Hotels need to send small items (toiletries, snacks, a bag from reception) to guest rooms at all hours without taking staff off the desk. They want an indoor delivery robot that carries one closed, locked compartment, finds its own way along corridors and into lifts, opens for the guest and returns to charge. The hotel runs the robots itself and pays for their repairs, so its technician must reach the battery and electronics with hand tools.

Floors are dry carpet or tile (IP20), but drinks get spilled on the robot. Guests lean on it, shove it and put hands near its door. Anyone must be able to stop it from the front or the rear, with stop switches to IEC 60947-5-1. The hotel's docks have two sprung charging pins, 60 mm apart and 78 mm above the floor, which meet the robot's rear.

The maker is a small builder of service robots and will make 1,000 a year. Its mould tools may have one moving side core at most, and it has no welding shop.

| Need | Target or limit |
|---|---|
| Payload | 10 kg |
| Largest item | 220 x 200 x 270 mm high |
| Loading height | between 400 and 850 mm |
| Width x length x height | at most 500 x 550 x 950 mm |
| Turning on the spot | inside a 650 mm circle |
| Mass, empty | at most 50 kg |
| Speed | 1 m/s |
| Stopping distance | at most 0.5 m |
| Running time | 10 h |
| Thresholds | 10 mm |
| Side push at 750 mm height, empty or loaded | 100 N without going over |
| Lean on the top, or blow on a stop button | 200 N |
| Force at the edge of a moving door | at most 60 N |
| Force on the locked door, along its travel | 300 N |
| Lifting | by its outer body |

---

**Load cases.** I set the design mass at 44 kg and size the load paths at 48 kg, so the loaded robot weighs 58 x 9.81 = 570 N. Lifting takes 470 N. The worst wheel load is a robot tipped onto one tyre, with all 570 N there.

### Turning in a lift, gripping on carpet
1. **Two driven wheels near the middle.** They stand 404 mm apart, 30 mm behind the drum axis, with four swivel casters round them. The farthest bumper corner is 298 mm from the turning centre: a 596 mm circle. Driven wheels on the rear caster line would swing the front through about 810 mm, which fails.

2. **Sprung driven wheels.** Six rigid wheels would leave the driven pair hanging over a dip. Each hub motor sits in an aluminium carrier on two hardened 12 mm posts. Two springs of 2.4 N/mm, compressed 19 mm, give 91 N a wheel. With some 7 kg of wheels and carriers, the tyres press with about 250 N. The wheel can drop 10 mm but rise only 2 mm, so a shoved robot soon stands on a tyre, which is farther out than its casters. The tyre's middle is 48 mm outside the posts, so the carriers run on 57 mm long ball bushings. A robot tipped onto one tyre puts 570 N x 48 mm / 2 = 13.7 N m on each, above the 11 N m or so that catalogues allow this size at rest: larger bushings and posts are needed.

3. **Direct-drive hub motors, 5 N m rated and 12 N m peak.** If both tyres carried everything up a 10 mm step, each would need 285 N x 39.4 mm = 11.2 N m. That is inside the peak but above the rating, so it is for moments only. A 60 mm omni wheel at each end, 3 mm off the floor, meets the step before the casters do.

### Staying upright
4. **Heavy things low.** The bottom plate is 10 mm steel, and the battery lies between the wheels. An aluminium plate would be lighter, but each kilogram low down adds about 2.4 N to the push that the robot withstands. Two bent S355 beams carry the casters 32 mm above the plate, so that their wheels swing in its cut-outs. The base is 496 mm wide, which leaves 4 mm for the soft bumper's scatter, and each tyre's middle is 202 mm out. A shoved robot goes over the line from tyre to front caster, which passes the centre of mass about 190 mm out, and the lean costs about 9 mm: empty, it withstands 432 N x 0.181 m / 0.75 m = 104 N. A 452 mm base would pass guests more easily, but go over at 412 N x 0.162 m / 0.75 m = 89 N. Only the base is so wide; the body on it is 44 mm narrower than it need be, to leave guests room.

### Seeing all round
5. **A slot between base and body.** A lidar set into the front would be blind behind. Mine stands on the base's top plate and looks through a 27 mm slot. Four aluminium posts carry the body across it and hide about 40 of the 360 degrees. The harness rises inside the rear pair.

### A door that needs no room
6. **A drum with a turning door.** A hinged door would swing at least 220 mm into the corridor. A curved polycarbonate door stays inside the body, and the drum sets the body's size: liner radius 170 mm, door 184 mm, shell outside it. The opening is 272 mm wide, and 247 mm between its rounded lower corners at the height of the floor's lip. Items pass between the floor's lip at 448 mm and the ceiling's rim at 751 mm.

7. **Worm gearmotor, 60 rpm, through 30:240 teeth.** The door turns at 45 degrees/s and opens 125 degrees in 2.8 s. The worm holds it without a brake, but a worm can't be pushed back by a trapped hand. The pinion therefore sits in a torque limiter set to 1.1 N m: 1.1 x 8 / 0.184 = 48 N at the door's edge.

8. **A separate bolt.** The limiter would slip under 300 N, so a sprung 8 mm bolt locks the door ring. At 109 mm radius it sees 300 x 184 / 109 = 506 N, against its 1,000 N rating. It stays locked without power.

### Guests, spills and stops
9. **The frame carries, the shell covers.** Aluminium plates on extruded uprights and turned pillars take the cargo and anyone leaning on the top. The 4 mm ABS shell lifts off for repair. When the robot is lifted, the front two of its four gusseted lugs, nearer the centre of mass, take about 470 N x 152 / 222 / 2 = 161 N each.

10. **Two stop buttons, one latch.** One is at the front of the base, one at the top rear. Either makes the wheel driver brake from 1.2 m/s in 0.42 m. That needs 58 kg x 1.7 m/s² = 99 N, a friction of 0.39 on the tyres' 250 N. Power is then cut and the motor phases are shorted. The hollow bumper has 2.5 mm of stroke, so it only reports a touch; lidar and range sensors must do the stopping.

11. **A drained top.** The top ring is dished round the screen cap, seals against it and drains to the outside of the shell.

### Two covers for one base
12. **Split the base cover.** The front needs windows for button and sensor, the rear one for the dock panel. One cover would need two opposed side cores; two covers need one each. The rear one comes off with two screws and bares the plugs where the chassis leads part.

### Making
- Plates: laser cut steel or aluminium 5052, holes drilled and tapped in a jig. Brackets and beams are bent and screwed; nothing is welded.
- Carriers: milled 6061. Posts, standoffs and pillars: turned from rod, shaft or thick tube.
- Covers, shell, tray, track and top: moulded ABS with draft. Screw holes in the large covers are oversize, because shrinkage moves them. The opening frame is PC-ABS, the bumper TPE, the door ring acetal. Whether every other moulding also needs one side core at most, and what the tools cost at 1,000 a year, is to be settled with the toolmaker.
- Bought: hub motors, casters, bushings, turntable bearing, gearmotor, limiter, bolt, battery, driver, computers, sensors and switches.

### Assembly and service
1. Fit bumper, caster beams, brake board, omni wheels and posts to the bottom plate.
2. Lower the wheel carriers on the posts; add springs and retainers.
3. Add standoffs, hood with boards, battery, driver, computer and dock panel.
4. Close with the top plate and lidar, then the base covers.
5. Build up tray, body plate, uprights, deck, door drive, floor, liner and roof.
6. Fit door and track, lower the shell, and screw down the lid.

The battery comes out through a hatch underneath, held by eight screws, with the robot raised or on its side. Plugs free the base cover, body and shell. With the base plugs pulled, the robot on its side and five screws undone, the bottom plate draws out with the base's boards, driver and computer. The front stop switch and range sensor are then reached from below, the lidar and floor sensors by taking off the body, and the rest under lid and shell. Hand tools do it all.

### Check
| Target | Verdict |
|---|---|
| 10 kg payload | to be tested |
| Item size | met: 247 mm wide at the floor's lip, 303 mm high; its 297 mm diagonal fits the drum |
| Loading height | met: 448 to 751 mm |
| Outside size | met: 496 x 500 x 826 mm |
| Turning circle | met: 596 mm |
| Mass | not shown yet: designed for 44 kg, but the pieces may add up to nearer 48 of the 50 kg allowed, to be weighed |
| Speed | met: 138 rpm on a 165 mm tyre is 1.2 m/s |
| Stopping | 0.42 m by calculation; to be tested on polished tile |
| 10 h | 48 W x 10 h = 480 of 512 Wh when new, only 6 % to spare, to be tested; missed by a pack worn to 80 %, whose 410 Wh last 8.5 h |
| 10 mm threshold | to be tested, also for grip: rolling up the edge takes a friction of 39.4 / 72.5 = 0.54 |
| 100 N side push | 104 N empty by calculation, about 125 N with the load in the middle; to be tested, because the lean is an estimate |
| 200 N lean or blow | to be tested; a steady 432 N x 0.208 m / 0.788 m = 114 N on the top button tips the empty robot, so how short a blow it stands must be worked out |
| Stop switches to IEC 60947-5-1 | bought 22 mm switches with two normally closed contacts each; certificates to be checked |
| Door edge | 48 N by calculation; to be tested |
| Locked door, 300 N | bolt holds; its acetal eye, at about 12 MPa where the bolt bears, to be tested |
| Lifting by the body | to be tested |
| Dock pins | pitch and height met; the contacts lie about 15 mm inside the bumper's face, so the pins' reach must be asked of the hotel, then tested |
| Spills, IP20 | to be tested, also on the flat ledge, up to 18 mm wide, that the base leaves beside the body; the holes round posts and lidar need raised rims or seals, which the model lacks |

**Weak spots.** The empty side push has only 4 N to spare, and the base can't grow any wider. There is no holding brake: stopped on a ramp, the robot creeps, and may press someone against a wall. Each driven wheel needs a spring-applied brake that holds the loaded robot without power, with a hand release so that it can still be wheeled away; hub and carrier stand only 2 mm apart, so where it fits must still be shown. The battery has almost no reserve for ageing, and brakes that draw more than 3.2 W would use up the 32 Wh that it has to spare when new. It must give way to a larger pack, with hatch, hood and leads laid out anew in the 268 mm between the carriers: 480 Wh / 0.8 = 600 Wh for one worn to 80 %, plus 10 h / 0.8 = 12.5 Wh for each watt that the brakes draw. All this has to fit in the 2 kg between 48 kg and the limit: a 600 Wh pack takes 4.5 kg x 88 / 512 = 0.8 kg, which leaves 1.2 kg for the brakes, the energy they draw and the larger bushings and posts. At 50 kg, or 60 kg loaded, the step takes 294 N x 39.4 mm = 11.6 of each motor's 12 N m, and stopping a friction of 60 x 1.7 / 250 = 0.41; both are to be tested at that weight.

The model that follows still has the 512 Wh pack, the 12 mm bushings and no brakes. No robot goes among guests until the brakes, the larger bushings and the larger pack are built and tested, and the base has stood its side push.

design.py (build123d, millimetres) builds the pieces and their assembly, and ends with product, the parts list, where each made piece names the folder of its shop programs. Part 1 of 4:

FILE: design.py
"""Hotel item delivery robot: a differential-drive base under a drum compartment with a turning door."""

import functools
import math
from itertools import accumulate

from build123d import *


# The door faces -y. Bearings round the drum axis are counted from the door toward +x.
ON = (Align.CENTER, Align.CENTER, Align.MIN)
UNDER = (Align.CENTER, Align.CENTER, Align.MAX)
CLEAR = {3: 3.4, 4: 4.5, 5: 5.5, 6: 6.6}  # ISO 273 medium
WIDE = {3: 3.8, 4: 5}  # in large mouldings, whose shrinkage moves the far holes
CLINCH_HOLE = 4.2  # for M3 self-clinching standoffs


def polar(radius, bearing):
    return radius * math.sin(math.radians(bearing)), -radius * math.cos(math.radians(bearing))


def two(x, y):
    return [(-x, y), (x, y)]


def four(x, y, about=(0, 0)):
    return [(about[0] + i * x, about[1] + j * y) for j in (-1, 1) for i in (-1, 1)]


def spots(places, points):
    """Where the points of a piece fall in plan, for each of its places."""
    return [tuple((place * Pos(x, y)).position)[:2] for place in places for x, y in points]


# Plans of the base and of the narrower body on it: half width, half length, front and rear corner radii, radii of the bowed sides and ends
base_plan = (241, 243, 140, 120, 650, 450)
body_plan = (219, *base_plan[1:])
wall = 3
draft = 1.5
inside_r, rib_root_r, shut_off = 1.2, 0.75, 3  # inside corners of mouldings, and the lean of edges where the mould's halves meet

# Bumper and base cover
bumper_z, bumper_top, bumper_proud, bumper_lap = 24, 53, 7, 7
bumper_wall, bumper_flange, bumper_stroke, bumper_lip_z, strip_size, strip_end_y = 2.5, 2.6, 2.5, 47.6, (3.7, 9), 85
strip_leads, strip_lead_z = [(70, -237.5), (-70, 237.5)], 40.5
shoulder_z, slot_floor_z, shoulder_width, shoulder_blend = 178, 192, 15, 5
side_wells, rear_wells, large_well_d = two(188, -40), two(139, 189), 11
inner_wells = two(60, 158)
large_wells = side_wells + inner_wells + rear_wells
cover_seam_y, cover_lap, cover_gap = 174, 6, 0.3
small_wells, small_well_d = two(67, -209), 7.5
sonar_z, sonar_window, eye_z, sonar_pitch, sonar_d = 155, (64, 31, 12), 151, 29, 17
button_z, button_window_d, button_d, window_blend = 103, 47, 40, 1.5
button_travel = 4
panel_hole_d = 22.3  # IEC 60947-5-1
insert_y, insert_wall, insert_ear_z, insert_screws = -228, 2.5, 160, two(42, -221)
button_floor_r = 0.7  # clears the stop switch's flange
sonar_ears, sonar_stand = two(28, 0), 7.5
dock_window, dock_window_z = (162, 92, 10), 106

# Chassis
bottom_z, bottom_t, edge_break = bumper_z, 10, 0.5
bottom_top = bottom_z + bottom_t
base_plate_z, base_plate_t, base_plate_inset = 171, 5, 10
base_plate_top = base_plate_z + base_plate_t
standoff_d, standoff_length = 14, base_plate_z - bottom_top
end_thread, end_thread_depth = 6, 16
caster_x, caster_y, caster_height, caster_trail, caster_wheel_d = 128, 154, 66, 20, 50
caster_holes, caster_cutout_d = four(20, 20), 94
standoffs = four(182, 122) + [(0, -caster_y)]
beam_t, beam_r, beam_width, beam_foot, beam_reach, beam_holes = 5, 10, 60, 48, caster_x + 28, four(30, 18)
beam_places = [Rot(0, 0, turn) * Pos(0, -caster_y, bottom_top) for turn in (0, 180)]
caster_places = [Pos(x, y, caster_height) for x, y in four(caster_x, caster_y)]

# Drive wheels and suspension
tyre_d, tyre_width, track, axle_y = 165, 45, 404, 30
axle_z = tyre_d / 2
axle_d, axle_flats, rim_d = 17, 14, 130
# A wheel drops far into a dip but soon meets its upper stop: pushed sideways, the robot stands on the edge of a tyre, not on its narrower casters
droop, bump, washer_t = 10, 2, 2
guide_x, guide_y, guide_d, guide_play, spigot_d, spigot_length, guide_thread = 154, 44, 12, 0.05, 8, bottom_t - 2, 5
bush_d, bush_length, bush_span, bush_groove, bush_z = 21, 57, 43.4, (20, 1.3), 50  # linear ball bushing LM12LUU; its span lies between the circlips' grooves
carrier_size, saddle_width = (40, 116, bush_span - 0.1), 54
carrier_z = bush_z + (bush_length - carrier_size[2]) / 2
clamp_size, clamp_gap, clamp_holes, clamp_thread = (40, 50, 20), 0.4, four(11, 17), 6
groove_width, groove_depth = axle_d + 0.2, (axle_flats - clamp_gap) / 2
saddle_z = axle_z - clamp_gap / 2 - carrier_z
seat_washer, retainer_d, retainer_flange, retainer_pilot, retainer_lead = (24, 13, 2.5), 24, 4, (16, 4.5), (0.8, 2)
spring_seat, spring_top = bush_z + bush_length + seat_washer[2], base_plate_z - retainer_flange
guide_length, guide_nose = spring_top - bottom_top, retainer_flange + retainer_pilot[1] - 0.5
spring_d, spring_wire, spring_coils, spring_free, spring_fitted = 21, 2, 10, 76.5, spring_top - spring_seat
sleeve_d, sleeve_bore, sleeve_length = 16, 12.4, spring_fitted - bump
rebound_d, rebound_length = 20, bush_z - bottom_top - droop
sides = [Pos(0, axle_y) * Rot(0, 0, turn) for turn in (180, 0)]
guides = spots(sides, [(guide_x, -guide_y), (guide_x, guide_y)])

# Battery, its cover and the electronics of the base
battery_size, battery_y, pad_size, pad_corner = (146, 196, 85), 15, (130, 180, 5), 8
pad_fitted = 3.7
battery_z = bottom_z + pad_fitted
hatch_size, hatch_corner, hatch_holes = (174, 224, 2), 20, four(81, 50) + four(30, 106)
thin_t, thin_r = 1.5, 1.5
hood_width, hood_length, hood_foot, hood_tab = 147, 186, 99, (60, 24)
hood_height = battery_z + battery_size[2] + pad_fitted - bottom_top
hood_holes = four(90, 72)
hood_top = bottom_top + hood_height + thin_t
board_t, board_stand = 1.6, 10
power_size, power_y, power_holes = (144, 96), 60, four(66, 42)
control_size, control_y, control_holes = (130, 60), -46, four(60, 25)
power_sockets = {"battery": (46, 48), "switch": (16, 48), "dock": (-22, 38), "charger": (-50, 38), "driver": (42, -48), "door": (65, -8), "brake": (-29, -42),
                 "control": (-2, -42), "computer": (-50, -42), "screen": (-66, 6)}
control_sockets = {"power": (0, 24), "rear sonar": (-20, 24), "dock receiver": (-42, 24), "door": (30, 24), "battery": (42, 24), "driver": (58, -10), "computer": (-58, -10),
                   "right cliff": (-44, -24), "rear bumper": (-28, -24), "front sonar": (14, -24), "front bumper": (30, -24), "left cliff": (44, -24)}
brake_size, brake_corners, brake_stand = (150, 62), four(68, 23), 12
brake_holes, brake_prop = brake_corners + [(0, 0)], caster_height + brake_stand - bottom_top
brake_sockets = {"motors": (56, 0), "release": (24, 0), "driver": (-11, 8), "power": (-51, -25), "front stop": (-70, -10), "top stop": (-70, 8)}
peg_d, brake_pegs = 3, [(brake_sockets[name][0] + x, y) for name, reach in (("motors", 10.9), ("release", 13.7)) for x, y in two(reach, -3.2)]  # Mega-Fit sockets
base_plug_size, base_plug_x = (36, 16, 30), 104
base_board_z = hood_top - thin_t + board_stand
unit_size, unit_holes = (94, 34, 112), four(36, 10)
driver_place, computer_place = Pos(152, -78, bottom_top), Pos(-152, -78, bottom_top)
cliff_places, cliff_holes = [Pos(x, y, bottom_top) for x, y in two(84, 207)], two(14, 0)
# An omni wheel at each end, just off the floor, takes the first half of a threshold and catches a shove; the front one's foot shows under the bumper
nose_y, nose_d, nose_width, nose_lift, nose_holes, nose_notch = 208, 60, 26, 3, two(27, 0), 36
nose_places, nose_z = [Rot(0, 0, turn) * Pos(0, -nose_y, bottom_z) for turn in (0, 180)], nose_lift + nose_d / 2
lidar_y, lidar_d, lidar_holes = -95, 76, four(20, 20)

# Dock panel at the rear
panel_t, panel_r, panel_y, panel_width, panel_top, panel_foot = 3, 3, 227, 170, 156, 30
panel_foot_width, panel_wing_z = 120, 56
panel_holes = two(52, -21)
contact_z, contact_pitch, contact_d, contact_head, contact_thread, contact_stud = 78, 60, 20, 2.5, 5, 24
block_size, block_holes, contact_window_d = (92, 24, 5), two(11, 0), 18
contact_spacer, terminal_size, panel_arch_z = 10, (10, 18, 1), nose_z + nose_d / 2 + 3
port_z, switch_x, jack_x, jack_d, beacon_d = 111, -34, 34, 12, 12
rear_sonar_z = 139
fuse_x, release_x, service_z, fuse_depth, release_size = -62, 62, 130, 45, (38, 52)
rear_face = Pos(0, panel_y) * Rot(0, 0, 180) * Rot(90, 0, 0)

# Lidar slot and lower tray
posts = two(146, -133) + two(104, 138)
slot_post_size = (32, 16, 12)  # outside, bore and the screws' radius
cable_post_size, cable_bush_d = (35, 18, 13.5), 18  # the rear pair, whose bushes pass an RJ45 plug
post_sizes = [slot_post_size] * 2 + [cable_post_size] * 2
post_holes = [(x, y + way * size[2]) for (x, y), size in zip(posts, post_sizes) for way in (-1, 1)]
tray_z, tray_knee_z, seam_z, seam_gap, seam_inset, tray_bevel = 219, 235, 245, 1.4, 14, 12
lip_height, lip_inset, tray_wall = 4, 1.7, 3.3
tray_screws = two(165, 0) + [(0, -140), (0, 140)]
floor_sensor_places = [Pos(way * 78, -164, tray_z) * Rot(0, 0, way * 20) for way in (-1, 1)]
floor_sensor_size, floor_sensor_holes, floor_sensor_dip, floor_lead_holes = (34, 20, 9), two(12, 0), 18, two(58, -112)

# Body frame
body_plate_z, frame_t, body_plate_inset = 232, 4, 23
body_plate_top = body_plate_z + frame_t
post_length = body_plate_z - base_plate_top
deck_z, deck_inset = 392, 30
deck_top = deck_z + frame_t
roof_z, roof_t, roof_r = 779, 4, 180
roof_top = roof_z + roof_t
profile_size, profile_bore = 20, 5
lower_uprights = two(118, -162) + two(142, 116)
upper_places = [Rot(0, 0, b) * Pos(0, -199, deck_top) for b in (135, 225)]
pillar_d, pillar_places = 12, [Rot(0, 0, b) * Pos(0, -196, deck_top) for b in (-58, 58)]
lower_length, upper_length = deck_z - body_plate_top, roof_z - deck_top
riser_r, riser_bearing, riser_d = 183, 193, 18
door_board_size, door_board_at, door_board_holes, door_board_stand = (90, 60), (-20, 40), four(40, 25), 12
door_sockets = {"supply": (2, 24), "bus": (25, 24), "motor": (-22, -24), "shut": (4, -24), "open": (22, -24), "right floor": (-24, 24), "left floor": (-12, 24), "bolt": (40, 13)}
plug_size = (14, 30, 10)
speaker_size, speaker_ears, speaker_cone, gasket_t = (50, 36, 24), two(31, 0), (36, 22), 6
bracket_width, bracket_foot, bracket_holes, bracket_lean, speaker_rise = 76, 28, two(26, 18), 3, 74

# Shell: a rounded square at the seam, rounder at the shoulder, a circle at the crown
neck_plan, neck_z = (199, 202, 143, 138, 636, 436), 760
shell_wall = 4
crown_r, crown_z, crown_turn, rim_r = 188.5, 817, 72, 190
band_z, band_columns, band_pitch, band_rise, band_hole_d, band_middle_d = 313, 26, 11, 4.5, 3, 3.6
speaker_places = [Pos(0, base_plan[5] - base_plan[1]) * Rot(0, 0, turn) * Pos(0, -403.9, body_plate_top) for turn in (-7.5, 7.5)]
lug_bearings, lug_screw_r, shell_lug, cheek_t, cheek_top = (-152, -66, 66, 152), 172, (rim_r, roof_top, 812, 34), 3, 805

# Door opening and its black frame
sill_z, opening_half, opening_draft, opening_corner = 444, 136, 0.9, 27
frame_width, frame_land, frame_bevel, frame_hole_r, frame_drum_r = 13, 1.5, 5, 179.3, 187
frame_wall, frame_drum_flare, frame_skirt_z, frame_ring_z = 4, 5, 809.5, crown_z - shell_wall
flare_z, flare_r = 799, 20
crown_hole_z, frame_lug = 796, (frame_hole_r, roof_top + wall, crown_z - 1.5, 24)

# Door
door_r, door_half, door_z, door_knee_z, door_skirt_r = 184, 57, 436, 458, 178
door_curl_z, door_curl_r, door_lip_r = 759, 16, 164
door_range, door_lead = 125, (2.5, 5)
door_foot_z, door_screw_z, door_screws = 411, 418, (-50, -30, -10, 10, 30, 50)

# Door drive
race_d, race_split_d, race_bore, race_height = 200, 175, 150, 10
race_fixed, race_turning = [polar(81, 45 + 90 * k) for k in range(4)], [polar(94, 45 + 90 * k) for k in range(4)]
ring_z, ring_bore_r, ring_half, ring_rim_top = deck_top + race_height, 87, 54, 424
module, ring_teeth, pinion_teeth, face_width, backlash = 1, 240, 30, 8, 0.1
pinion_bearing, pinion_r = 249, module * (ring_teeth + pinion_teeth) / 2
pinion_width, pinion_z, shaft_d, shaft_flat = 9, race_height - 0.5, 8, 7
# The pinion sits in a torque limiter set to 1.1 N m: 48 N at the door's edge, between the motor's 33 N and what a hand can push
clutch_d, clutch_sleeve_d, clutch_z, lining_t, clutch_plate_t, disc_height, clutch_nut_t = 25, 14, 2.5, 0.8, 1.5, 1.4, 5
motor_place = Pos(*polar(pinion_r, pinion_bearing), deck_top) * Rot(0, 0, pinion_bearing)
motor_holes, motor_plate_size, motor_slots, gearbox_size = four(21, 14), (96, 52, 2), two(39, 0), (58, 40, 36)
flag_r, flag_half, switch_ears = 140, 4, [(0, -13), (0, 13)]
switch_places = [Pos(*polar(flag_r, b), deck_top) * Rot(0, 0, b) for b in (0, door_range)]
# A sprung bolt locks the shut door; its solenoid draws it, and it then rides under the ring until the door is shut again. 300 N along the door is 510 N on it
bolt_r, bolt_d, bolt_hole_d, bolt_boss_d, bolt_stroke, bolt_reach = 109, 8, 9, 13.5, 8, 6.5
bolt_place, solenoid_size, solenoid_nose, solenoid_ears = Pos(0, -bolt_r, deck_z), (26, 44), (12, 12), two(19, 0)
buffer_r, buffer_d = 155, 15
buffer_lead = ring_half + 2 + math.degrees(math.asin(buffer_d / 2 / buffer_r))
buffers = [polar(buffer_r, -buffer_lead), polar(buffer_r, door_range + buffer_lead)]
roller_d, roller_length, roller_pin, roller_z, roller_setting = 20, 9.4, (8, 10), roof_z - 9.7, 2.5
roller_bore, roller_r, roller_bearings = roller_pin[0] + 0.1, door_lip_r - roller_d / 2 - 0.3, (-45, 45, 125)
rollers = [polar(roller_r, b) for b in roller_bearings]

# The door's track across the opening
track_r, track_top, track_wall, track_half, track_cap_half = door_skirt_r + 5.2, sill_z - 0.5, 2.5, 54, 47
track_cap_r = frame_drum_r + frame_drum_flare - 1
gutter_r, gutter_top, track_screws, pile_r = 166, ring_z - 2, [polar(197, b) for b in (-51, 51)], door_skirt_r + 0.2

# Cargo compartment
floor_z, liner_r, liner_t, liner_gap, ceiling_z, ceiling_t = 440, 170, 2, 56, 757, 2.5
floor_wells, floor_well, mat_d, mat_t = four(40, 40), (12, deck_top, floor_z - 0.5), 332, 2
ceiling_r = liner_r + liner_t + 2.5
ceiling_screws, camera_at, lamp_at = two(112, 0) + [(0, -112), (0, 112)], (40, 75), (0, -60)
roof_window_at = (-45, 75)

# Light arc, top ring, screen cap and rear housing
arc_r, arc_z, arc_half, arc_screws = 185, 778, 48.5, [polar(174.5, b) for b in (-40, 0, 40)]
light_radii, light_half, light_holes, light_stand = (140, 166), 40, [polar(146, b) for b in (-36, 0, 36)], 8
light_socket_bearing = 12
ring_top, ring_crest, ring_skirt, ring_floor_z, dish_r = 818.5, (172, 176), (186, 794), 803, 154
ring_hole_r, ring_wells, ring_well = 118, [polar(162, b) for b in (-80, 80, 180)], (11, roof_top, ring_top)
ring_gate_y = 178
upstand_r, seal_size, seal_fitted, well_washer = 141, (5, 3), 2.1, (9, 4.3, 0.8)
drain_r, drain_bearing, drain_bore, drain_d, drain_lap, drain_end_r = 153.5, 100, 8, 12, 4.5, 202
drain_z, drain_place = roof_top + drain_d / 2, Rot(0, 0, drain_bearing) * Pos(0, -drain_r)
cap_r, cap_z, cap_tilt = 149, 823.5, 1
cap_wall = 3.5
screen_size, screen_y, display_size = (194, 122, 1.1), -14, (165, 100, 5)
cap_feet, cap_foot, cap_screws = four(90, 45, (0, screen_y)), (8.5, roof_top, cap_z + 3), four(94, 94)
cap_face = Pos(0, 0, cap_z) * Rot(-cap_tilt, 0, 0)
screen_recess = 1.6
tablet_size, tablet_holes, tablet_stand = (100, 72), four(46, 32), 8
housing_half, housing_y, housing_flare, housing_corner = 45, 238, 14, 10
housing_z, rear_stop_z, housing_screws = 756, 788, two(31, 767)
rear_stop_y, housing_pocket, housing_wall = 234, (81, 55.5, 3), 2.5
reset_x, reset_z, reset_d = 30, 803, 12


@functools.cache
def plan_arcs(plan, inset=0):
    """The +x half of a plan outline, from the front to the rear: (end point, radius, centre) of its five tangent arcs."""
    half_width, half_length, front_r, rear_r, side_r, end_r = (size - inset for size in plan)
    side = Vector(half_width - side_r, 0)
    corners = []
    for way, corner_r in ((-1, front_r), (1, rear_r)):
        end = Vector(0, way * (half_length - end_r))
        span, to_side, to_end = (end - side).length, side_r - corner_r, end_r - corner_r
        turn = math.degrees(math.acos((span**2 + to_side**2 - to_end**2) / (2 * span * to_side)))
        centre = side + (end - side).normalized().rotate(Axis.Z, way * turn) * to_side
        corners.append((end, centre, end + (centre - end).normalized() * end_r, side + (centre - side).normalized() * side_r))
    (front, front_corner, a, b), (rear, rear_corner, d, c) = corners
    return [(a, end_r, front), (b, front_r, front_corner), (c, side_r, side), (d, rear_r, rear_corner), (Vector(0, half_length), end_r, rear)]


def plan_face(inset, z=0, plan=base_plan):
    """The outline of the base, or of another plan, set in by inset."""
    arcs = plan_arcs(plan, inset)
    right = [end for end, _, _ in arcs[:4]]
    points = right + [Vector(-p.X, p.Y) for p in reversed(right)]
    radii = [arcs[k][1] for k in (1, 2, 3, 4, 3, 2, 1, 0)]
    with BuildSketch(Plane.XY.offset(z)) as outline:
        with BuildLine():
            for start, end, radius in zip(points, points[1:] + points[:1], radii):
                RadiusArc(start, end, -radius)
        make_face()
    return outline.sketch


@functools.cache
def plan_reach(plan, bearing, inset=0):
    """How far a plan outline lies from the drum axis on that bearing."""
    x, y = polar(1, bearing)
    radius, centre = next((r, c) for end, r, c in plan_arcs(plan, inset) if abs(x) * end.Y - y * end.X > -1e-9)
    along = centre.X * abs(x) + centre.Y * y
    return along + math.sqrt(radius**2 - centre.length**2 + along**2)


def skin_reach(bearing, z, depth=0):
    """How far the shell's surface, or one that lies depth under it, is from the drum axis."""
    low, high = plan_reach(body_plan, bearing, seam_inset + depth), plan_reach(neck_plan, bearing, depth)
    straight = low + (high - low) * (z - seam_z) / (neck_z - seam_z)
    last = math.radians(crown_turn)
    turn = math.asin(min(max(z - neck_z, 0) / (crown_z - depth - neck_z), 1) * math.sin(last))
    crown = crown_r - 0.7 * depth
    return crown + (straight - crown) * (math.cos(turn) - math.cos(last)) / (1 - math.cos(last))


def skin_front(x, z):
    """The y of the shell's front at x and z."""
    low, high = 0, 90
    for _ in range(24):
        bearing = (low + high) / 2
        low, high = (bearing, high) if polar(skin_reach(bearing, z), bearing)[0] < abs(x) else (low, bearing)
    return polar(skin_reach(bearing, z), bearing)[1]


@functools.cache
def skin(depth=0):
    """The solid inside the shell's surface, or inside one that lies depth under it."""
    rise, last = crown_z - depth - neck_z, math.radians(crown_turn)
    flank = [seam_z - depth + (neck_z - seam_z + depth) * k / 39 for k in range(39)]
    shoulder = [neck_z + rise * math.sin(last * k / 5) / math.sin(last) for k in range(6)]
    return Solid.make_loft([Wire([Edge.make_spline([Vector(*polar(skin_reach(b, z, depth), b), z) for b in range(180, 540, 8)], periodic=True, parameters=list(range(46)))]) for z in flank + shoulder])


@functools.cache
def opening(grow, flared=False):
    """The U of the door opening, grown all round, as a prism through the front."""
    lean = math.tan(math.radians(opening_draft))
    low, top = sill_z - grow, crown_z + 20
    edge = lambda z: opening_half + grow + (z - sill_z) * lean
    with BuildPart() as prism:
        with BuildSketch(Plane.XZ.offset(40)) as profile:
            flare_top, wide = flare_z + flare_r, edge(top) + flare_r + 1
            side = [(edge(low), low), (edge(flare_top), flare_top), (wide, flare_top), (wide, top)] if flared else [(edge(low), low), (edge(top), top)]
            Polygon(*side, *[(-x, z) for x, z in reversed(side)], align=None)
            if flared:
                fillet(profile.vertices().group_by(Axis.Y)[1].sort_by(Axis.X)[1:3], flare_r)
            fillet(profile.vertices().group_by(Axis.Y)[0], opening_corner + grow)
        extrude(amount=base_plan[1])
    return prism.part


@functools.cache
def frame_chamfer(depth=0):
    """All that lies ahead of the frame's bevelled band, or of a face depth behind it."""
    lean = math.tan(math.radians(opening_draft))
    corner_x, corner_z = opening_half - opening_corner, sill_z + opening_corner
    stations = [(x, sill_z, 0) for x in (0, 30, 58, 82, 98)]
    stations += [(corner_x + polar(opening_corner, turn)[0], corner_z + polar(opening_corner, turn)[1], turn) for turn in (4, 24, 45, 66, 86)]
    stations += [(opening_half + (z - sill_z) * lean, z, 90) for z in (482, 500, 530, 580, 640, 700, 740, 765, 782, 795, 805, 814, 824)]
    inner, outer, slope = [], [], frame_bevel / frame_width
    for x, z, turn in [(-x, z, -turn) for x, z, turn in stations[:0:-1]] + stations:
        out_x, out_z = polar(1, turn)
        edge_y = skin_front(x + out_x * frame_width, z + out_z * frame_width) + depth
        edge_y = min(edge_y, depth - 112 + (z - crown_z) / 2) if z > flare_z else edge_y
        for rail, out in ((inner, -6), (outer, frame_width + 9)):
            rail.append(Vector(x + out_x * out, edge_y + (frame_width - out) * slope, z + out_z * out))
    runs = list(accumulate([0] + [(b - a).length for a, b in zip(inner, inner[1:])]))
    band = Face.make_surface_from_curves(Edge.make_spline(inner, parameters=runs), Edge.make_spline(outer, parameters=runs))
    return Solid.extrude(band, (0, -70, 0))


def section_face(points):
    """A polygon; a third number at a corner is the radius that rounds it."""
    with BuildSketch(mode=Mode.PRIVATE) as outline:
        Polygon(*[point[:2] for point in points], align=None)
        for x, y, radius in (point for point in points if len(point) == 3):
            fillet(outline.vertices().sort_by_distance((x, y, 0))[0], radius)
    return outline.sketch


def sector(points, half, about=0):
    """A profile of (radius, z) turned about the drum axis, half degrees to each side of a bearing."""
    with BuildPart() as swept:
        with BuildSketch(Plane.XZ.rotated((0, 0, about - half - 90))):
            add(section_face(points))
        revolve(axis=Axis.Z, revolution_arc=2 * half)
    return swept.part


def turned(points):
    """A profile of (radius, z) turned about z."""
    with BuildPart() as swept:
        with BuildSketch(Plane.XZ):
            add(section_face(points))
        revolve(axis=Axis.Z)
    return swept.part


def rib_section(middle, z, height, root, tip, radius):
    """A rib with rounded roots that stands height above a wall's face at z (below it, if negative); its foot lies in the wall."""
    foot = root / 2 + radius + 0.3
    side = [(foot, z - math.copysign(1, height)), (foot, z), (root / 2, z, radius), (tip / 2, z + height)]
    return [(middle + x, *rest) for x, *rest in side] + [(middle - x, *rest) for x, *rest in reversed(side)]


def spoke(z, height, inner_r, outer_r, root):
    """A radial rib on bearing 0."""
    with BuildPart() as rib:
        with BuildSketch(Plane.XZ.offset(inner_r)):
            add(section_face(rib_section(0, z, height, root, root - 0.3, rib_root_r)))
        extrude(amount=outer_r - inner_r)
    return rib.part


def pilot(d, depth):
    """A cored hole for a thread-forming screw; it narrows from its mouth at z = 0 toward +z."""
    return turned([(0, 0), (d / 2 + 0.05, 0), (d / 2 + 0.05 - depth * math.tan(math.radians(0.6)), depth), (0, depth)])


def well(bore, low, top, floor=wall):
    """A screw well that narrows downward: its boss and its hollow."""
    lean = (top - low) * math.tan(math.radians(0.8))
    boss = turned([(0, low), (bore / 2 + 2 - lean, low), (bore / 2 + 2, top), (0, top)])
    return boss, turned([(0, low + floor), (bore / 2 - lean, low + floor), (bore / 2 + 0.02, top + 1), (0, top + 1)])


def crown_hole(radius):
    return turned([(0, crown_hole_z), (radius - 0.2, crown_hole_z), (radius + 0.1, crown_z + 5), (0, crown_z + 5)])


def lugs(hole_r, foot_z, top_z, width, filled=False):
    """Fixing lugs that hang from the edge of a crown hole, their feet on the roof plate; filled, they take in the room above their feet."""
    inner_r, outer_r, foot_half = lug_screw_r - 7, hole_r + 2.7, width / 2 - 1
    lean = (top_z - foot_z + 2) * math.tan(math.radians(shut_off))
    with BuildPart() as tab:
        with BuildSketch(Plane.YZ):
            inside = [(-inner_r + lean, top_z)] if filled else [(-outer_r + 3.9, foot_z + wall), (-outer_r + 3.4, top_z)]
            Polygon((-outer_r, top_z), (-outer_r + 1, foot_z), (-inner_r, foot_z), (-inner_r, foot_z + wall), *inside, align=None)
        extrude(amount=width, both=True)
        with BuildSketch(Plane.XZ):
            Polygon((-foot_half, foot_z - 1), (foot_half, foot_z - 1), (foot_half + lean, top_z + 1), (-foot_half - lean, top_z + 1), align=None)
        extrude(amount=outer_r + 1, mode=Mode.INTERSECT)
        if not filled:
            with Locations((0, -lug_screw_r, foot_z)):
                Cylinder(WIDE[4] / 2, wall, align=ON, mode=Mode.SUBTRACT)
    return [Rot(0, 0, bearing) * tab.part for bearing in lug_bearings]


def lug_cheeks():
    """Two gussets on each of the shell's lugs, so that the robot may be lifted by its shell; the frame's lug lies between them."""
    hole_r, foot_z, top_z, width = shell_lug
    outside = width / 2 - 1.3
    inside = outside - cheek_t
    with BuildPart() as cheeks:
        with BuildSketch(Plane.YZ):
            Polygon((6 - lug_screw_r, foot_z + 1), (6 - lug_screw_r, foot_z + wall + 2), (1 - hole_r, cheek_top), (-1 - hole_r, cheek_top), (-1 - hole_r, foot_z + 1), align=None)
        extrude(amount=width, both=True)
        with BuildSketch(Plane.XZ):
            Polygon((inside, foot_z), (outside, foot_z), (outside + 0.5, top_z), (inside + 0.8, top_z), align=None)
            mirror(about=Plane.YZ)
        extrude(amount=hole_r + 2, mode=Mode.INTERSECT)
    return [Rot(0, 0, bearing) * cheeks.part for bearing in lug_bearings]


def band_holes():
    """Mouth, inward direction and diameter of each hole of the speaker band: five staggered rows."""
    holes = []
    for row in range(-2, 3):
        count = band_columns - row % 2
        for column in range(count):
            x, z = (column - (count - 1) / 2) * band_pitch, band_z + row * band_rise
            inward = Vector(skin_front(x - 1, z) - skin_front(x + 1, z), 2, 0).normalized()
            holes.append((Vector(x, skin_front(x, z), z), inward, band_hole_d if row else band_middle_d))
    return holes


def rear_holes():
    """The shell's holes for the rear housing's screws, for the stop switch's lead with its plug, and for the drain elbow, which it grips."""
    outlet = (Vector(*polar(drain_end_r - 2, drain_bearing), drain_z), Vector(polar(-1, drain_bearing)), drain_d - 0.5)
    return [(Vector(x, neck_plan[1] + 1, z), Vector(0, -1, 0), d) for x, z, d in [(x, z, 4) for x, z in housing_screws] + [(0, rear_stop_z, 22)]] + [outlet]


# ---------------------------------------------------------------- covers


@functools.cache
def cover_body(depth=0):
    """The solid inside the base cover's surface, or inside one that lies depth under it."""
    lean, low = math.tan(math.radians(draft)), bottom_top + wall - depth
    slope = math.atan2(slot_floor_z - shoulder_z, shoulder_width)
    knee_z = shoulder_z - depth * math.tan((math.pi / 2 - slope) / 2)
    with BuildPart() as body:
        extrude(plan_face(depth + (low - bumper_top) * lean, low), knee_z - low, dir=(0, 0, 1), taper=draft)
        extrude(body.faces().sort_by(Axis.Z)[-1], slot_floor_z - depth - knee_z, taper=90 - math.degrees(slope))
        fillet(body.edges().filter_by_position(Axis.Z, knee_z - 0.1, slot_floor_z + 0.1).filter_by(GeomType.CIRCLE), shoulder_blend - depth)
    return body.part


def cover_wells(rear=False):
    groups = [(rear_wells, large_well_d, 4)] if rear else [(side_wells + inner_wells, large_well_d, 4), (small_wells, small_well_d, 3)]
    return [(places, well(bore, base_plate_top, slot_floor_z + 1), screw) for places, bore, screw in groups]


def behind_seam(shift):
    """All that lies more than shift behind the seam of the two base covers, which leans for their draft."""
    top_y, top_z, rear_y = cover_seam_y + shift, 2 * slot_floor_z, 2 * base_plan[1]
    lean = slot_floor_z * math.tan(math.radians(shut_off))
    with BuildPart(mode=Mode.PRIVATE) as room:
        with BuildSketch(Plane.YZ):
            Polygon((top_y + lean, 0), (rear_y, 0), (rear_y, top_z), (top_y - lean, top_z), align=None)
        extrude(amount=2 * base_plan[0], both=True)
    return room.part


def cover_wall(rear=False):
    """The whole wall of the base, with the screw wells of one cover."""
    with BuildPart() as cover:
        add(cover_body())
        add(cover_body(wall), mode=Mode.SUBTRACT)
        for places, (boss, hollow), screw in cover_wells(rear):
            for x, y in places:
                add(Pos(x, y) * boss & cover_body(wall / 2))
            with Locations(*places):
                add(hollow, mode=Mode.SUBTRACT)
                with Locations((0, 0, base_plate_top)):
                    Cylinder(WIDE[screw] / 2, wall, align=ON, mode=Mode.SUBTRACT)
        add(lead_notches(), mode=Mode.SUBTRACT)
    return cover.part


def post_ways():
    with BuildSketch(mode=Mode.PRIVATE) as ways:
        for place, (d, _, _) in zip(posts, post_sizes):
            with Locations(place):
                Circle(d / 2 + 0.4)
    return ways.sketch


def lead_notches():
    """Behind the bumper, for the bump strips' leads."""
    with BuildPart() as notches:
        with BuildSketch(Plane.XY.offset(bottom_top)):
            with Locations(*strip_leads):
                Rectangle(8, 14)
        extrude(amount=strip_lead_z + 2.5 - bottom_top, taper=3)
    return notches.part


def make_base_cover():
    with BuildPart() as cover:
        add(cover_wall())
        # Bosses for the sensor insert
        boss_z = insert_ear_z + insert_wall
        for x, y in insert_screws:
            add(Pos(x, y) * turned([(0, boss_z), (2.9, boss_z), (3.2, slot_floor_z), (0, slot_floor_z)]) & cover_body(wall / 2))
        with Locations(*[(x, y, boss_z) for x, y in insert_screws]):
            add(pilot(2.3, 16), mode=Mode.SUBTRACT)
        with BuildSketch(Plane.XY.offset(slot_floor_z - wall - 0.5)):
            add(post_ways())
            with Locations((0, lidar_y)):
                Circle(lidar_d / 2 + 1.5)
        extrude(amount=wall + 1, taper=-1, mode=Mode.SUBTRACT)
        with BuildSketch(Plane.XZ.offset(base_plan[1] - 10)):
            with Locations((0, sonar_z)):
                RectangleRounded(*sonar_window)
            with Locations((0, button_z)):
                Circle(button_window_d / 2)
        extrude(amount=12, taper=-3, mode=Mode.SUBTRACT)
        front = max((face for face in cover.faces() if len(face.inner_wires()) == 2 and face.center().Y < 0), key=lambda face: -face.center().Y)
        fillet([edge for window in front.inner_wires() for edge in window.edges()], window_blend)
        # The inner half of the wall runs on under the rear cover
        add(behind_seam(cover_lap), mode=Mode.SUBTRACT)
        add(behind_seam(0) - cover_body((wall + cover_gap) / 2), mode=Mode.SUBTRACT)
    return cover.part


def rear_cover_rebate():
    return cover_body((wall - cover_gap) / 2) - behind_seam(cover_lap + cover_gap)


def make_rear_cover():
    """With its two screws out it lifts from the bumper and comes off to the rear, which bares the two base plugs and the brake board."""
    with BuildPart() as cover:
        add(cover_wall(rear=True))
        add(behind_seam(cover_gap), mode=Mode.INTERSECT)
        add(rear_cover_rebate(), mode=Mode.SUBTRACT)
        with BuildSketch(Plane.XZ.offset(18 - base_plan[1])):
            with Locations((0, dock_window_z)):
                RectangleRounded(*dock_window)
        extrude(amount=-20, taper=-3, mode=Mode.SUBTRACT)
    return cover.part


def make_sensor_insert(drilled=True):
    """Two pockets behind the base cover's windows: the range sensor's above, the stop button's below. Its rims are bonded to the cover, which takes a blow on the button."""
    floor = Plane.XZ.offset(-insert_y)
    width, height, corner = sonar_window
    with BuildPart() as insert:
        with BuildSketch(floor.offset(-insert_wall)):
            with Locations((0, sonar_z)):
                RectangleRounded(width + 5.4, height + 4.4, corner + 2.5)
            with Locations((0, button_z)):
                Circle(button_window_d / 2 + 2.3)
        extrude(amount=16, taper=1)
        with BuildSketch(floor):
            with Locations((0, (sonar_z + button_z) / 2)):
                Rectangle(30, 24)
        extrude(amount=-insert_wall)
        with BuildSketch(floor):
            with Locations((0, sonar_z)):
                RectangleRounded(width - 0.6, height - 1.6, corner - 0.5)
            with Locations((0, button_z)):
                Circle(button_window_d / 2 - 0.7)
        extrude(amount=16, taper=-3, mode=Mode.SUBTRACT)
        floors = insert.faces().filter_by(Plane.XZ)
        for z, radius in ((sonar_z, inside_r), (button_z, button_floor_r)):
            fillet(floors.sort_by_distance((0, insert_y, z))[0].edges(), radius)
        # Ears and bosses
        ear_x, ear_y = insert_screws[1]
        for reach in (4.5, insert_y + insert_wall - ear_y - 5):
            with BuildSketch(floor.offset(-insert_wall)):
                with Locations(*two(ear_x - 1.5, insert_ear_z + insert_wall / 2)):
                    Rectangle(14, insert_wall + 0.08)
            extrude(amount=reach, taper=0.6)
        with BuildSketch(floor.offset(-insert_wall)):
            with Locations(*[(x, eye_z) for x, _ in sonar_ears]):
                Circle(3.3)
        extrude(amount=-sonar_stand, taper=1)
        add(cover_body(wall + 0.1), mode=Mode.INTERSECT)
        if drilled:
            with Locations(*[(x, y, insert_ear_z) for x, y in insert_screws]):
                Cylinder(CLEAR[3] / 2, 3 * insert_wall, mode=Mode.SUBTRACT)
        with BuildSketch(floor.offset(-1.5)):
            with Locations(*[(x, eye_z) for x, _ in sonar_ears]):
                Circle(1.15)
        extrude(amount=-12, mode=Mode.SUBTRACT)
        with BuildSketch(floor):
            with Locations(*two(sonar_pitch / 2, eye_z)):
                Circle(sonar_d / 2 + 0.25)
            with Locations((0, button_z)):
                Circle(panel_hole_d / 2)
        extrude(amount=-insert_wall, mode=Mode.SUBTRACT)
    return insert.part


flange_top = bottom_top + bumper_flange


def bumper_hollow():
    """The room behind the bumper's face, under its lip."""
    with BuildPart(mode=Mode.PRIVATE) as hollow:
        extrude(plan_face(bumper_wall - bumper_proud + 0.1, flange_top), bumper_lip_z - flange_top, dir=(0, 0, 1), taper=-0.6)
        extrude(hollow.faces().sort_by(Axis.Z)[-1], bumper_top - bumper_lip_z, taper=42)
    return hollow.part


def make_bumper():
    """A hollow soft band. Its flange floats between the bottom plate and the cover, so that a touch goes through its face and the bump strip into the cover's wall."""
    with BuildPart() as bumper:
        extrude(plan_face(-bumper_proud, flange_top), bumper_top - 5 - flange_top, dir=(0, 0, 1), taper=2)
        extrude(bumper.faces().sort_by(Axis.Z)[-1], 5, taper=42)
        extrude(plan_face(-bumper_proud, flange_top), flange_top - bumper_z, dir=(0, 0, -1), taper=9)
        fillet(bumper.edges().filter_by(GeomType.CIRCLE).group_by(Axis.Z)[2], 3)
        chamfer(bumper.edges().filter_by(GeomType.CIRCLE).group_by(Axis.Z)[0], 1.2)  # underside
        # Lip, hollow, skirt and flange
        extrude(plan_face(-0.7, flange_top), bumper_top - flange_top, dir=(0, 0, 1), taper=-1, mode=Mode.SUBTRACT)
        add(bumper_hollow(), mode=Mode.SUBTRACT)
        extrude(plan_face(1 - bumper_stroke, bottom_top), bottom_top - bumper_z, dir=(0, 0, -1), taper=-1, mode=Mode.SUBTRACT)
        extrude(plan_face(bumper_lap, bottom_top), wall, dir=(0, 0, 1), mode=Mode.SUBTRACT)
        with BuildSketch(Plane.XY.offset(bottom_top)):
            RectangleRounded(nose_notch, 2 * base_plan[1] - 2, 3)
        extrude(amount=wall, mode=Mode.SUBTRACT)
    return bumper.part


@functools.cache
def tray_body(depth=0):
    """The solid inside the lower tray's surface, or inside one that lies depth above it."""
    slope = math.atan2(tray_bevel, tray_knee_z - tray_z)
    knee_z, top = tray_knee_z + depth * math.tan(slope / 2), seam_z + lip_height + depth
    with BuildPart() as body:
        extrude(plan_face(seam_inset + depth - 0.05, top, body_plan), top - knee_z, dir=(0, 0, -1), taper=0.6)
        extrude(body.faces().sort_by(Axis.Z)[0], knee_z - tray_z - depth, taper=math.degrees(slope))
        fillet(body.edges().filter_by(GeomType.CIRCLE).group_by(Axis.Z)[0], 4 - depth)
    return body.part


def make_lower_tray():
    with BuildPart() as tray:
        add(tray_body())
        add(tray_body(tray_wall), mode=Mode.SUBTRACT)
        # The lip inside the shell's rim, ribs and bosses
        step_z = seam_z - seam_gap
        with BuildPart(mode=Mode.SUBTRACT):
            extrude(plan_face(0, step_z), 10, dir=(0, 0, 1))
            extrude(plan_face(seam_inset + lip_inset + 0.2, step_z, body_plan), 10, dir=(0, 0, 1), taper=2, mode=Mode.SUBTRACT)
        for size in ((2 * tray_screws[1][0], 1.8), (1.8, 2 * tray_screws[3][1])):
            with BuildSketch(Plane.XY.offset(tray_z + wall)):
                Rectangle(*size)
            extrude(amount=6, taper=1)
        with Locations(*tray_screws):
            add(turned([(0, tray_z + wall), (3.9, tray_z + wall), (3.7, body_plate_z), (0, body_plate_z)]))
            with Locations((0, 0, body_plate_z)):
                Cylinder(1.4, 10.5, align=UNDER, mode=Mode.SUBTRACT)
        with BuildSketch(Plane.XY.offset(tray_z)):
            add(post_ways())
            pierced = hole_list((spots(floor_sensor_places, floor_sensor_holes), CLEAR[3] + 0.2), (spots(floor_sensor_places, [(0, 0)]), 11))
            for x, y, d in pierced:
                with Locations((x, y)):
                    Circle(d / 2)
        extrude(amount=wall + 1, taper=1, mode=Mode.SUBTRACT)
    return tray.part


def shell_opening():
    return opening(frame_width + frame_land, flared=True)


def shell_rebate():
    """Takes the tray's lip, with room above it for the scatter of the shell's length."""
    return extrude(plan_face(seam_inset + lip_inset, seam_z, body_plan), lip_height + seam_gap + 0.5, dir=(0, 0, 1), taper=2, mode=Mode.PRIVATE)


def make_shell(drilled=True):
    with BuildPart() as shell:
        add(skin())
        add(skin(shell_wall), mode=Mode.SUBTRACT)
        add([shell_opening(), shell_rebate()], mode=Mode.SUBTRACT)
        add(lugs(*shell_lug))
        add(crown_hole(rim_r), mode=Mode.SUBTRACT)
        add(lug_cheeks())
        if drilled:
            add([Solid.make_cylinder(d / 2, 9, Plane(mouth - inward, z_dir=inward)) for mouth, inward, d in band_holes()], mode=Mode.SUBTRACT)
            add([Solid.make_cylinder(d / 2, 11.5, Plane(mouth, z_dir=inward)) for mouth, inward, d in rear_holes()], mode=Mode.SUBTRACT)
    return shell.part


def frame_bore():
    """The room that the frame leaves for the door and the light arc; behind the top ring's skirt it narrows to the crown's hole."""
    head = [(frame_hole_r + 2, crown_hole_z), (frame_hole_r - 0.2, frame_ring_z), (0, frame_ring_z)]
    return turned([(0, sill_z - 30), (frame_drum_r + frame_drum_flare, sill_z - 30), (frame_drum_r, crown_hole_z), *head])


def sill_tongues():
    seat = frame_width + frame_land - 0.6
    with BuildPart() as tongue:
        with BuildSketch(Plane.YZ):
            Polygon((2.8, -22), (0.9, -22), (0.8, -seat), (-1.2, 1 - seat), (-0.2, -9), (2, -2), (3.5, -2), align=None)
        extrude(amount=7, both=True)
        with BuildSketch(Plane.XZ):
            Polygon((-6.3, -23), (6.3, -23), (6.9, 0), (-6.9, 0), align=None)
        extrude(amount=5, both=True, mode=Mode.INTERSECT)
    return [Pos(*polar(skin_reach(b, sill_z - seat, shell_wall), b), sill_z) * Rot(0, 0, b / 2) * tongue.part for b in (-20, 0, 20)]


def frame_outside():
    """The solid behind the frame's visible faces."""
    with BuildPart() as body:
        add(skin())
        add(opening(0), mode=Mode.SUBTRACT)
        add(frame_chamfer(), mode=Mode.SUBTRACT)
    return body.part


def frame_hollow():
    """The room behind the band, rounded where the band meets the jambs and the sill."""
    with BuildPart(mode=Mode.PRIVATE) as hollow:
        add(skin(shell_wall))
        add([opening(frame_wall), frame_chamfer(frame_wall + 0.6)], mode=Mode.SUBTRACT)
        band = hollow.faces().filter_by(GeomType.BSPLINE).sort_by(SortBy.AREA)[0]
        fillet(band.edges().sort_by(SortBy.LENGTH)[2:-1], frame_wall / 2)
    return hollow.part


def frame_stock():
    """The solid ahead of the frame's hidden faces."""
    with BuildPart() as body:
        add(opening(frame_width + frame_land - 0.15, flared=True))
        add(crown_hole(rim_r - 0.15).split(Plane.XY.offset(frame_skirt_z)))
        add(frame_bore(), mode=Mode.SUBTRACT)
        add(frame_hollow(), mode=Mode.SUBTRACT)
    return body.part


def make_door_frame():
    """The black band round the opening, with its jambs and sill, which runs on round the crown."""
    with BuildPart() as frame:
        add(frame_stock())
        add(frame_outside(), mode=Mode.INTERSECT)
        # Fixing lugs, and the tongues that hook behind the shell's edge
        add(lugs(*frame_lug))
        add(sill_tongues())
        add(crown_hole(frame_hole_r), mode=Mode.SUBTRACT)
        split(bisect_by=Plane.YZ)
        mirror(about=Plane.YZ)
    return frame.part


def door_outline(depth):
    """The door's section from foot to lip, as (radius, z), on its outer face or depth under it."""
    r, lean = door_curl_r - depth, math.radians(4)
    crest = (door_r - door_curl_r + r * math.sin(lean), door_curl_z + r * math.cos(lean))
    with BuildLine(mode=Mode.PRIVATE) as line:
        Polyline((door_skirt_r - depth, door_foot_z), (door_skirt_r - depth, door_z + depth / 7), (door_r - depth, door_knee_z + depth / 7), (door_r - depth, door_curl_z))
        RadiusArc((door_r - depth, door_curl_z), crest, -r)
        Line(crest, (door_lip_r, crest[1] + (crest[0] - door_lip_r) * math.tan(lean)))
    return line.wire()


def make_door(drilled=True):
    """A smoked segment of a drum, bevelled at its foot and curled in at its head."""
    outer, inner = door_outline(0), door_outline(wall)
    with BuildPart() as door:
        with BuildSketch(Plane.XZ.rotated((0, 0, -door_half - 90))):
            with BuildLine():
                add([outer, inner])
                for end in (0, 1):
                    Line(outer @ end, inner @ end)
            make_face()
        revolve(axis=Axis.Z, revolution_arc=2 * door_half)
        # The lip's ends lead in to the rollers
        with BuildSketch(Plane.XY.offset(door_curl_z)):
            depth, angle = door_lead
            Polygon(polar(door_lip_r - depth, door_half - 2 * angle), polar(door_lip_r - 2 * depth, door_half + 1), polar(door_lip_r + 1.2 * depth, door_half + 1), align=None)
            mirror(about=Plane.YZ)
        extrude(amount=door_curl_r + 2, mode=Mode.SUBTRACT)
        if drilled:
            with Locations(*[radial(door_skirt_r, b, door_screw_z) for b in door_screws]):
                Cylinder(CLEAR[3] / 2, 3 * wall, mode=Mode.SUBTRACT)
    return door.part


def radial(radius, bearing, z):
    """A place on a bearing whose z points away from the drum axis."""
    return Rot(0, 0, bearing) * Pos(0, -radius, z) * Rot(90, 0, 0)


def make_light_arc():
    top = ring_skirt[1] - 0.3
    with BuildPart() as arc:
        add(sector([(arc_r - 3.2, arc_z), (arc_r - 0.8, arc_z), (arc_r, roof_top + 2.5), (arc_r - 0.2, top), (arc_r - 2.9, top), (arc_r - 3.1, roof_top + 2.5, inside_r),
                    (light_radii[1] + 3, roof_top + 2.5), (light_radii[1] + 3, roof_top), (arc_r - 3.3, roof_top, inside_r)], arc_half))
        with Locations(*[(x, y, roof_top) for x, y in arc_screws]):
            Cylinder(CLEAR[3] / 2, wall, align=ON, mode=Mode.SUBTRACT)
    return arc.part


def skirt_span():
    """The part of the front across which the top ring keeps its skirt."""
    half, (skirt_r, skirt_z) = opening_half + 4, ring_skirt
    with BuildPart(mode=Mode.PRIVATE) as span:
        with BuildSketch(Plane.XZ):
            Polygon((-half + 0.5, skirt_z - 2), (half - 0.5, skirt_z - 2), (half + 0.5, ring_top), (-half - 0.5, ring_top), align=None)
        extrude(amount=skirt_r + 30)
    return span.part


def ring_dome():
    """The solid under the middle of the top ring's wall."""
    (crest_in, crest_out), (skirt_r, skirt_z), middle = ring_crest, ring_skirt, wall / 2
    return turned([(0, roof_top - 1), (skirt_r - middle, roof_top - 1), (skirt_r - middle, skirt_z), (crest_out - 1, ring_top - middle), (crest_in + 0.5, ring_top - middle), (dish_r + 0.6, ring_floor_z - middle), (0, ring_floor_z - middle)])


def drain_spigot():
    """Under the lowest part of the dish: its boss and its bore."""
    return [drain_place * solid for solid in well(drain_bore, roof_top + drain_d, ring_top, floor=-1)]

def make_top_ring():
    """Dished inside round the screen cap; its bevel runs down to the light arc across the opening. Three screws in the dish free ring, cap and screen as one lid."""
    (crest_in, crest_out), (skirt_r, skirt_z) = ring_crest, ring_skirt
    with BuildPart() as ring:
        with BuildSketch(Plane.XZ) as section:
            Polygon((ring_hole_r, ring_floor_z - wall), (dish_r + 1.2, ring_floor_z - wall), (crest_in + 1, ring_top - wall), (crest_out - 1.8, ring_top - wall), (skirt_r - wall, skirt_z),
                    (skirt_r, skirt_z), (crest_out, ring_top), (crest_in, ring_top), (dish_r, ring_floor_z), (ring_hole_r, ring_floor_z), align=None)
            fillet(section.vertices().group_by(Axis.Y)[-2], 1)
            fillet(section.vertices().group_by(Axis.Y)[-1], 1.5)
            fillet(section.vertices().sort_by_distance((dish_r, ring_floor_z, 0))[0], wall / 2)
        revolve(axis=Axis.Z)
        with BuildPart(mode=Mode.SUBTRACT):
            add(turned([(crest_in, skirt_z - 1), (skirt_r + 1, skirt_z - 1), (skirt_r + 1, crown_z - 5), (crest_in, crown_z - 5)]))
            add(skirt_span(), mode=Mode.SUBTRACT)
        # A flat for the gate on the rear edge, screw wells, and holes for the cap's screws
        split(bisect_by=Plane.XZ.offset(-ring_gate_y))
        boss, hollow = well(*ring_well)
        add([Pos(x, y) * boss & ring_dome() for x, y in ring_wells])
        with Locations(*ring_wells):
            add(hollow, mode=Mode.SUBTRACT)
            with Locations((0, 0, roof_top)):
                Cylinder(CLEAR[4] / 2, wall, align=ON, mode=Mode.SUBTRACT)
        with Locations(*[(x, y, ring_floor_z) for x, y in cap_screws]):
            Cylinder(2, wall, align=UNDER, mode=Mode.SUBTRACT)
        # An upstand inside the cap presses its seal by 30 %, and a spigot drains the dish at about 15 ml a second
        upstand = turned(rib_section(upstand_r, ring_floor_z, cap_z - ring_floor_z, 2.4, 1.8, inside_r))
        add(upstand.split(Plane(cap_face).offset(-cap_wall - seal_fitted), Keep.BOTTOM))
        spigot, bore = drain_spigot()
        add(spigot & ring_dome())
        add(bore, mode=Mode.SUBTRACT)
    return ring.part


def cap_body(depth=0):
    """The solid inside the screen cap's surface, or inside one that lies depth under it."""
    with BuildPart() as body:
        with BuildSketch(Plane.XY.offset(ring_floor_z + 0.3 - depth)):
            Circle(cap_r - depth * 0.75)
        extrude(amount=40, taper=draft)
        split(bisect_by=Plane(cap_face).offset(-depth), keep=Keep.BOTTOM)
        fillet(body.faces().sort_by(Axis.Z)[-1].edges(), 1.5)
    return body.part


def make_screen_cap():
    with BuildPart() as cap:
        add(cap_body())
        add(cap_body(cap_wall), mode=Mode.SUBTRACT)
        # Hollow feet that stand on the roof plate, and bosses for the screws from the top ring
        foot, hollow = well(*cap_foot)
        boss = turned([(0, ring_floor_z), (3.5, ring_floor_z), (3.8, cap_z), (0, cap_z)])
        for places, stud in ((cap_feet, foot), (cap_screws, boss)):
            add([(Pos(x, y) * stud).split(Plane(cap_face).offset(-2.5), Keep.BOTTOM) for x, y in places])
        with Locations(*cap_feet):
            add(hollow, mode=Mode.SUBTRACT)
        add([(Pos(x, y, ring_floor_z) * pilot(2.8, cap_z - ring_floor_z)).split(Plane(cap_face).offset(-cap_wall), Keep.BOTTOM) for x, y in cap_screws], mode=Mode.SUBTRACT)
        with BuildSketch(Plane(cap_face).offset(-screen_recess)):
            with Locations((0, screen_y)):
                RectangleRounded(screen_size[0] + 0.6, screen_size[1] + 0.6, 2.3)
        extrude(amount=3, taper=-3, mode=Mode.SUBTRACT)
        with BuildSketch(Plane(cap_face).offset(-4)):
            with Locations((0, screen_y)):
                RectangleRounded(display_size[0] + 1, display_size[1] + 1, 1)
        extrude(amount=4, taper=-3, mode=Mode.SUBTRACT)
    return cap.part


def housing_body(depth=0):
    """The solid inside the rear housing's surface, or inside one that lies depth under it."""
    half, rear, front = housing_half - depth, housing_y - depth, ring_crest[0] - 20 - depth
    with BuildPart() as body:
        with BuildSketch(Plane.XY.offset(housing_z - 5)) as outline:
            with BuildLine():
                flare = housing_flare + depth
                Polyline((half + 1.5, rim_r - 2), (half, rear), (-half, rear), (-half - 1.5, rim_r - 2))
                for way in (-1, 1):
                    TangentArc((way * (half + 1.5), rim_r - 2), (way * (half + 1.5 + 0.75 * flare), rim_r - 2 - 0.95 * flare), tangent=(way * 0.03, -1))
                    Line((way * (half + 1.5 + 0.75 * flare), rim_r - 2 - 0.95 * flare), (way * (half + 2 + 0.75 * flare), front))
                Line((-half - 2 - 0.75 * flare, front), (half + 2 + 0.75 * flare, front))
            make_face()
            fillet(outline.vertices().group_by(Axis.Y)[-1], housing_corner - depth)
        extrude(amount=ring_top - housing_z + 10)
        with BuildSketch(Plane.YZ):
            top, low = ring_top + 0.6 - depth, housing_z + depth
            Polygon((front - 1, low - 1.6), (rear + 1, low), (rear + 1, top - 3.4), (rear - 5, top - 0.8), (front - 1, top + 0.5), align=None)
        extrude(amount=2 * housing_half, both=True, mode=Mode.INTERSECT)
    return body.part


def housing_hollow():
    with BuildPart(mode=Mode.PRIVATE) as hollow:
        add(housing_body(housing_wall))
        split(bisect_by=Plane.XZ.offset(housing_wall - rear_stop_y))
        blends = hollow.edges().filter_by(Axis.Z).sort_by(Axis.Y)[:-2]
        fillet((hollow.edges() - blends).filter_by_position(Axis.Y, ring_crest[0], housing_y), inside_r)
    return hollow.part


def housing_recess():
    """Shields the reset button. The stop button's edge stands 6 proud of its rim, and its crown 3 inside the bumper."""
    with BuildPart() as recess:
        with BuildSketch(Plane.XZ.offset(-rear_stop_y)):
            with Locations((0, rear_stop_z - 1.5)):
                RectangleRounded(*housing_pocket)
        extrude(amount=rear_stop_y - housing_y - 2, taper=-1)
        fillet(recess.faces().sort_by(Axis.Y)[0].edges(), inside_r)
    return recess.part


def housing_seat():
    """The shell and the frame's ring, which the housing lies against."""
    hole_r, lap_r, lap_z = frame_hole_r + 0.3, crown_r + 0.5, crown_z + 0.35
    lean = (lap_r - hole_r) * math.tan(math.radians(shut_off))
    return skin(-0.2) + turned([(0, crown_z - 10), (lap_r, crown_z - 10), (lap_r, lap_z), (hole_r, lap_z + lean), (hole_r, crown_z + 20), (0, crown_z + 20)])


def housing_bosses():
    with BuildPart() as bosses:
        with BuildSketch(Plane.XZ.offset(2 - rear_stop_y)):
            with Locations(*housing_screws):
                Circle(3.9)
        extrude(amount=38, taper=0.6)
        add([Pos(x, neck_plan[1] - 6, z) * Rot(-90, 0, 0) * pilot(2.9, 18) for x, z in housing_screws], mode=Mode.SUBTRACT)
    return bosses.part


def housing_bores():
    """The holes for the stop and reset switches, and those that core out the bosses from behind."""
    switches = [(0, rear_stop_z, panel_hole_d, wall), (reset_x, reset_z, reset_d + 0.2, wall)]
    return [Pos(x, rear_stop_y, z) * Rot(90, 0, 0) * pilot(d, depth) for x, z, d, depth in switches + [(x, z, 4.6, rear_stop_y - neck_plan[1] - 13.5) for x, z in housing_screws]]


def make_rear_housing():
    """A hollow housing behind the top ring; it carries the upper stop button and the reset button."""
    with BuildPart() as housing:
        add(housing_body())
        add([housing_hollow(), housing_recess()], mode=Mode.SUBTRACT)
        add(housing_bosses())
        add([housing_seat(), *housing_bores()], mode=Mode.SUBTRACT)
    return housing.part


# ---------------------------------------------------------------- chassis


def hole_list(*groups):
    """(x, y, diameter) from pairs of points and a diameter."""
    return [(x, y, d) for points, d in groups for x, y in points]


def pierce(holes):
    """Cuts round holes in the sketch that is being drawn."""
    for x, y, d in holes:
        with Locations((x, y)):
            Circle(d / 2, mode=Mode.SUBTRACT)


# Tapped holes are drawn at their major diameter
taps_from_above = hole_list((spots(beam_places, beam_holes), 5), ([(0, caster_y)], 3), (spots([Pos(0, battery_y)], hood_holes), 4), (spots([Pos(0, panel_y)], panel_holes), 4),
                            (spots(cliff_places, cliff_holes), 3))
bottom_taps = taps_from_above + hole_list((spots([Pos(0, battery_y)], hatch_holes), 4), (spots(nose_places, nose_holes), 4))
cliff_windows = hole_list((spots(cliff_places, [(0, 0)]), 12))
unit_screws = hole_list((spots([driver_place, computer_place], unit_holes), CLEAR[4]))


def nose_notches():
    with BuildSketch() as notches:
        with Locations((0, -nose_y - 10), (0, nose_y + 10)):
            RectangleRounded(nose_notch, nose_d + 24, 3)
    return notches.sketch


def make_bottom_plate():
    """It carries the running gear and the electronics of the base. With the base plugs pulled, the robot on its side and the five screws under the standoffs undone, it draws out of the cover with no lead left on it."""
    with BuildPart() as plate:
        with BuildSketch() as flat:
            add(plan_face(1))
            with Locations(*two(track / 2 + 22, axle_y)):
                RectangleRounded(100, tyre_d - 7, 8, mode=Mode.SUBTRACT)
            fillet([v for v in flat.vertices() if abs(v.X) > track / 2 and abs(abs(v.Y - axle_y) - (tyre_d - 7) / 2) < 0.01], 3)
            add(nose_notches(), mode=Mode.SUBTRACT)
            fillet([v for v in flat.vertices() if abs(v.X) < nose_notch and abs(v.Y) > nose_y], 2)
            with Locations((0, battery_y)):
                RectangleRounded(battery_size[0] + 3, battery_size[1] + 3, 6, mode=Mode.SUBTRACT)
            pierce(hole_list((four(caster_x, caster_y), caster_cutout_d), (standoffs, CLEAR[end_thread]), (guides, spigot_d)))
            pierce(bottom_taps + unit_screws + cliff_windows)
        extrude(amount=bottom_t)
        # The edges that a hand meets from below are broken: the outline, the openings for battery and casters, and the holes that stay open
        chamfer([edge for rim in plate.faces().sort_by(Axis.Z)[0].wires() if rim.length > caster_cutout_d for edge in rim.edges()], edge_break)
        for x, y, d in taps_from_above + cliff_windows:
            with Locations((x, y)):
                Cone(d / 2 + edge_break, d / 2 - edge_break, 2 * edge_break, align=ON, mode=Mode.SUBTRACT)
    return plate.part


def make_battery_hatch():
    """The pack stands on it, and drops out through the bottom plate when it is unscrewed."""
    with BuildPart() as hatch:
        with BuildSketch() as flat:
            Rectangle(*hatch_size[:2])
            chamfer(flat.vertices(), hatch_corner)
            fillet(flat.vertices(), 5)
            pierce(hole_list((hatch_holes, CLEAR[4])))
        extrude(amount=hatch_size[2])
    return hatch.part


base_plate_taps = hole_list((large_wells, 4), (small_wells, 3))
post_screws, lidar_screws = hole_list((post_holes, CLEAR[4])), hole_list((spots([Pos(0, lidar_y)], lidar_holes), CLEAR[3]))


def make_base_plate():
    with BuildPart() as plate:
        with BuildSketch() as flat:
            add(plan_face(base_plate_inset))
            with Locations(*two(track / 2 + 24, axle_y)):
                RectangleRounded(100, 76, 8, mode=Mode.SUBTRACT)
            with Locations((0, -222)):
                RectangleRounded(104, 80, 8, mode=Mode.SUBTRACT)
            fillet([v for v in flat.vertices() if abs(plan_reach(base_plan, math.degrees(math.atan2(v.X, -v.Y)), base_plate_inset) - math.hypot(v.X, v.Y)) < 0.01
                    and (abs(abs(v.X) - 52) < 0.01 or abs(abs(v.Y - axle_y) - 38) < 0.01)], 2)
            pierce(hole_list((standoffs, CLEAR[end_thread]), (guides, retainer_pilot[0]), (posts[2:], cable_bush_d), ([(0, lidar_y)], 24)))
            pierce(base_plate_taps + post_screws + lidar_screws)
        extrude(amount=base_plate_t)
    return plate.part


def folded(points, thickness, radius):
    """The section of a strip that is bent at each inner point of its middle line."""
    legs = [(Vector(b) - Vector(a)).normalized() for a, b in zip(points, points[1:])]
    normals = [Vector(-leg.Y, leg.X) for leg in legs]
    mitres = [normals[0], *((a + b) / (1 + a.dot(b)) for a, b in zip(normals, normals[1:])), normals[-1]]
    with BuildSketch() as section:
        left, right = ([Vector(p) + m * way * thickness / 2 for p, m in zip(points, mitres)] for way in (1, -1))
        Polygon(*right, *reversed(left), align=None)
        for k, (a, b) in enumerate(zip(legs, legs[1:]), 1):
            inside, outside = (left[k], right[k]) if a.cross(b).Z > 0 else (right[k], left[k])
            fillet(section.vertices().sort_by_distance(inside)[0], radius)
            fillet(section.vertices().sort_by_distance(outside)[0], radius + thickness)
    return section.sketch


def mirrored(points):
    return [(-x, z) for x, z in reversed(points)] + points


beam_rise, beam_corner = caster_height - bottom_top, 5
beam_line = mirrored([(beam_foot + beam_t / 2, beam_t / 2), (beam_foot + beam_t / 2, beam_rise + beam_t / 2), (beam_reach, beam_rise + beam_t / 2)])
beam_taps = spots([Pos(x, 0) for x in (-caster_x, caster_x)], caster_holes)
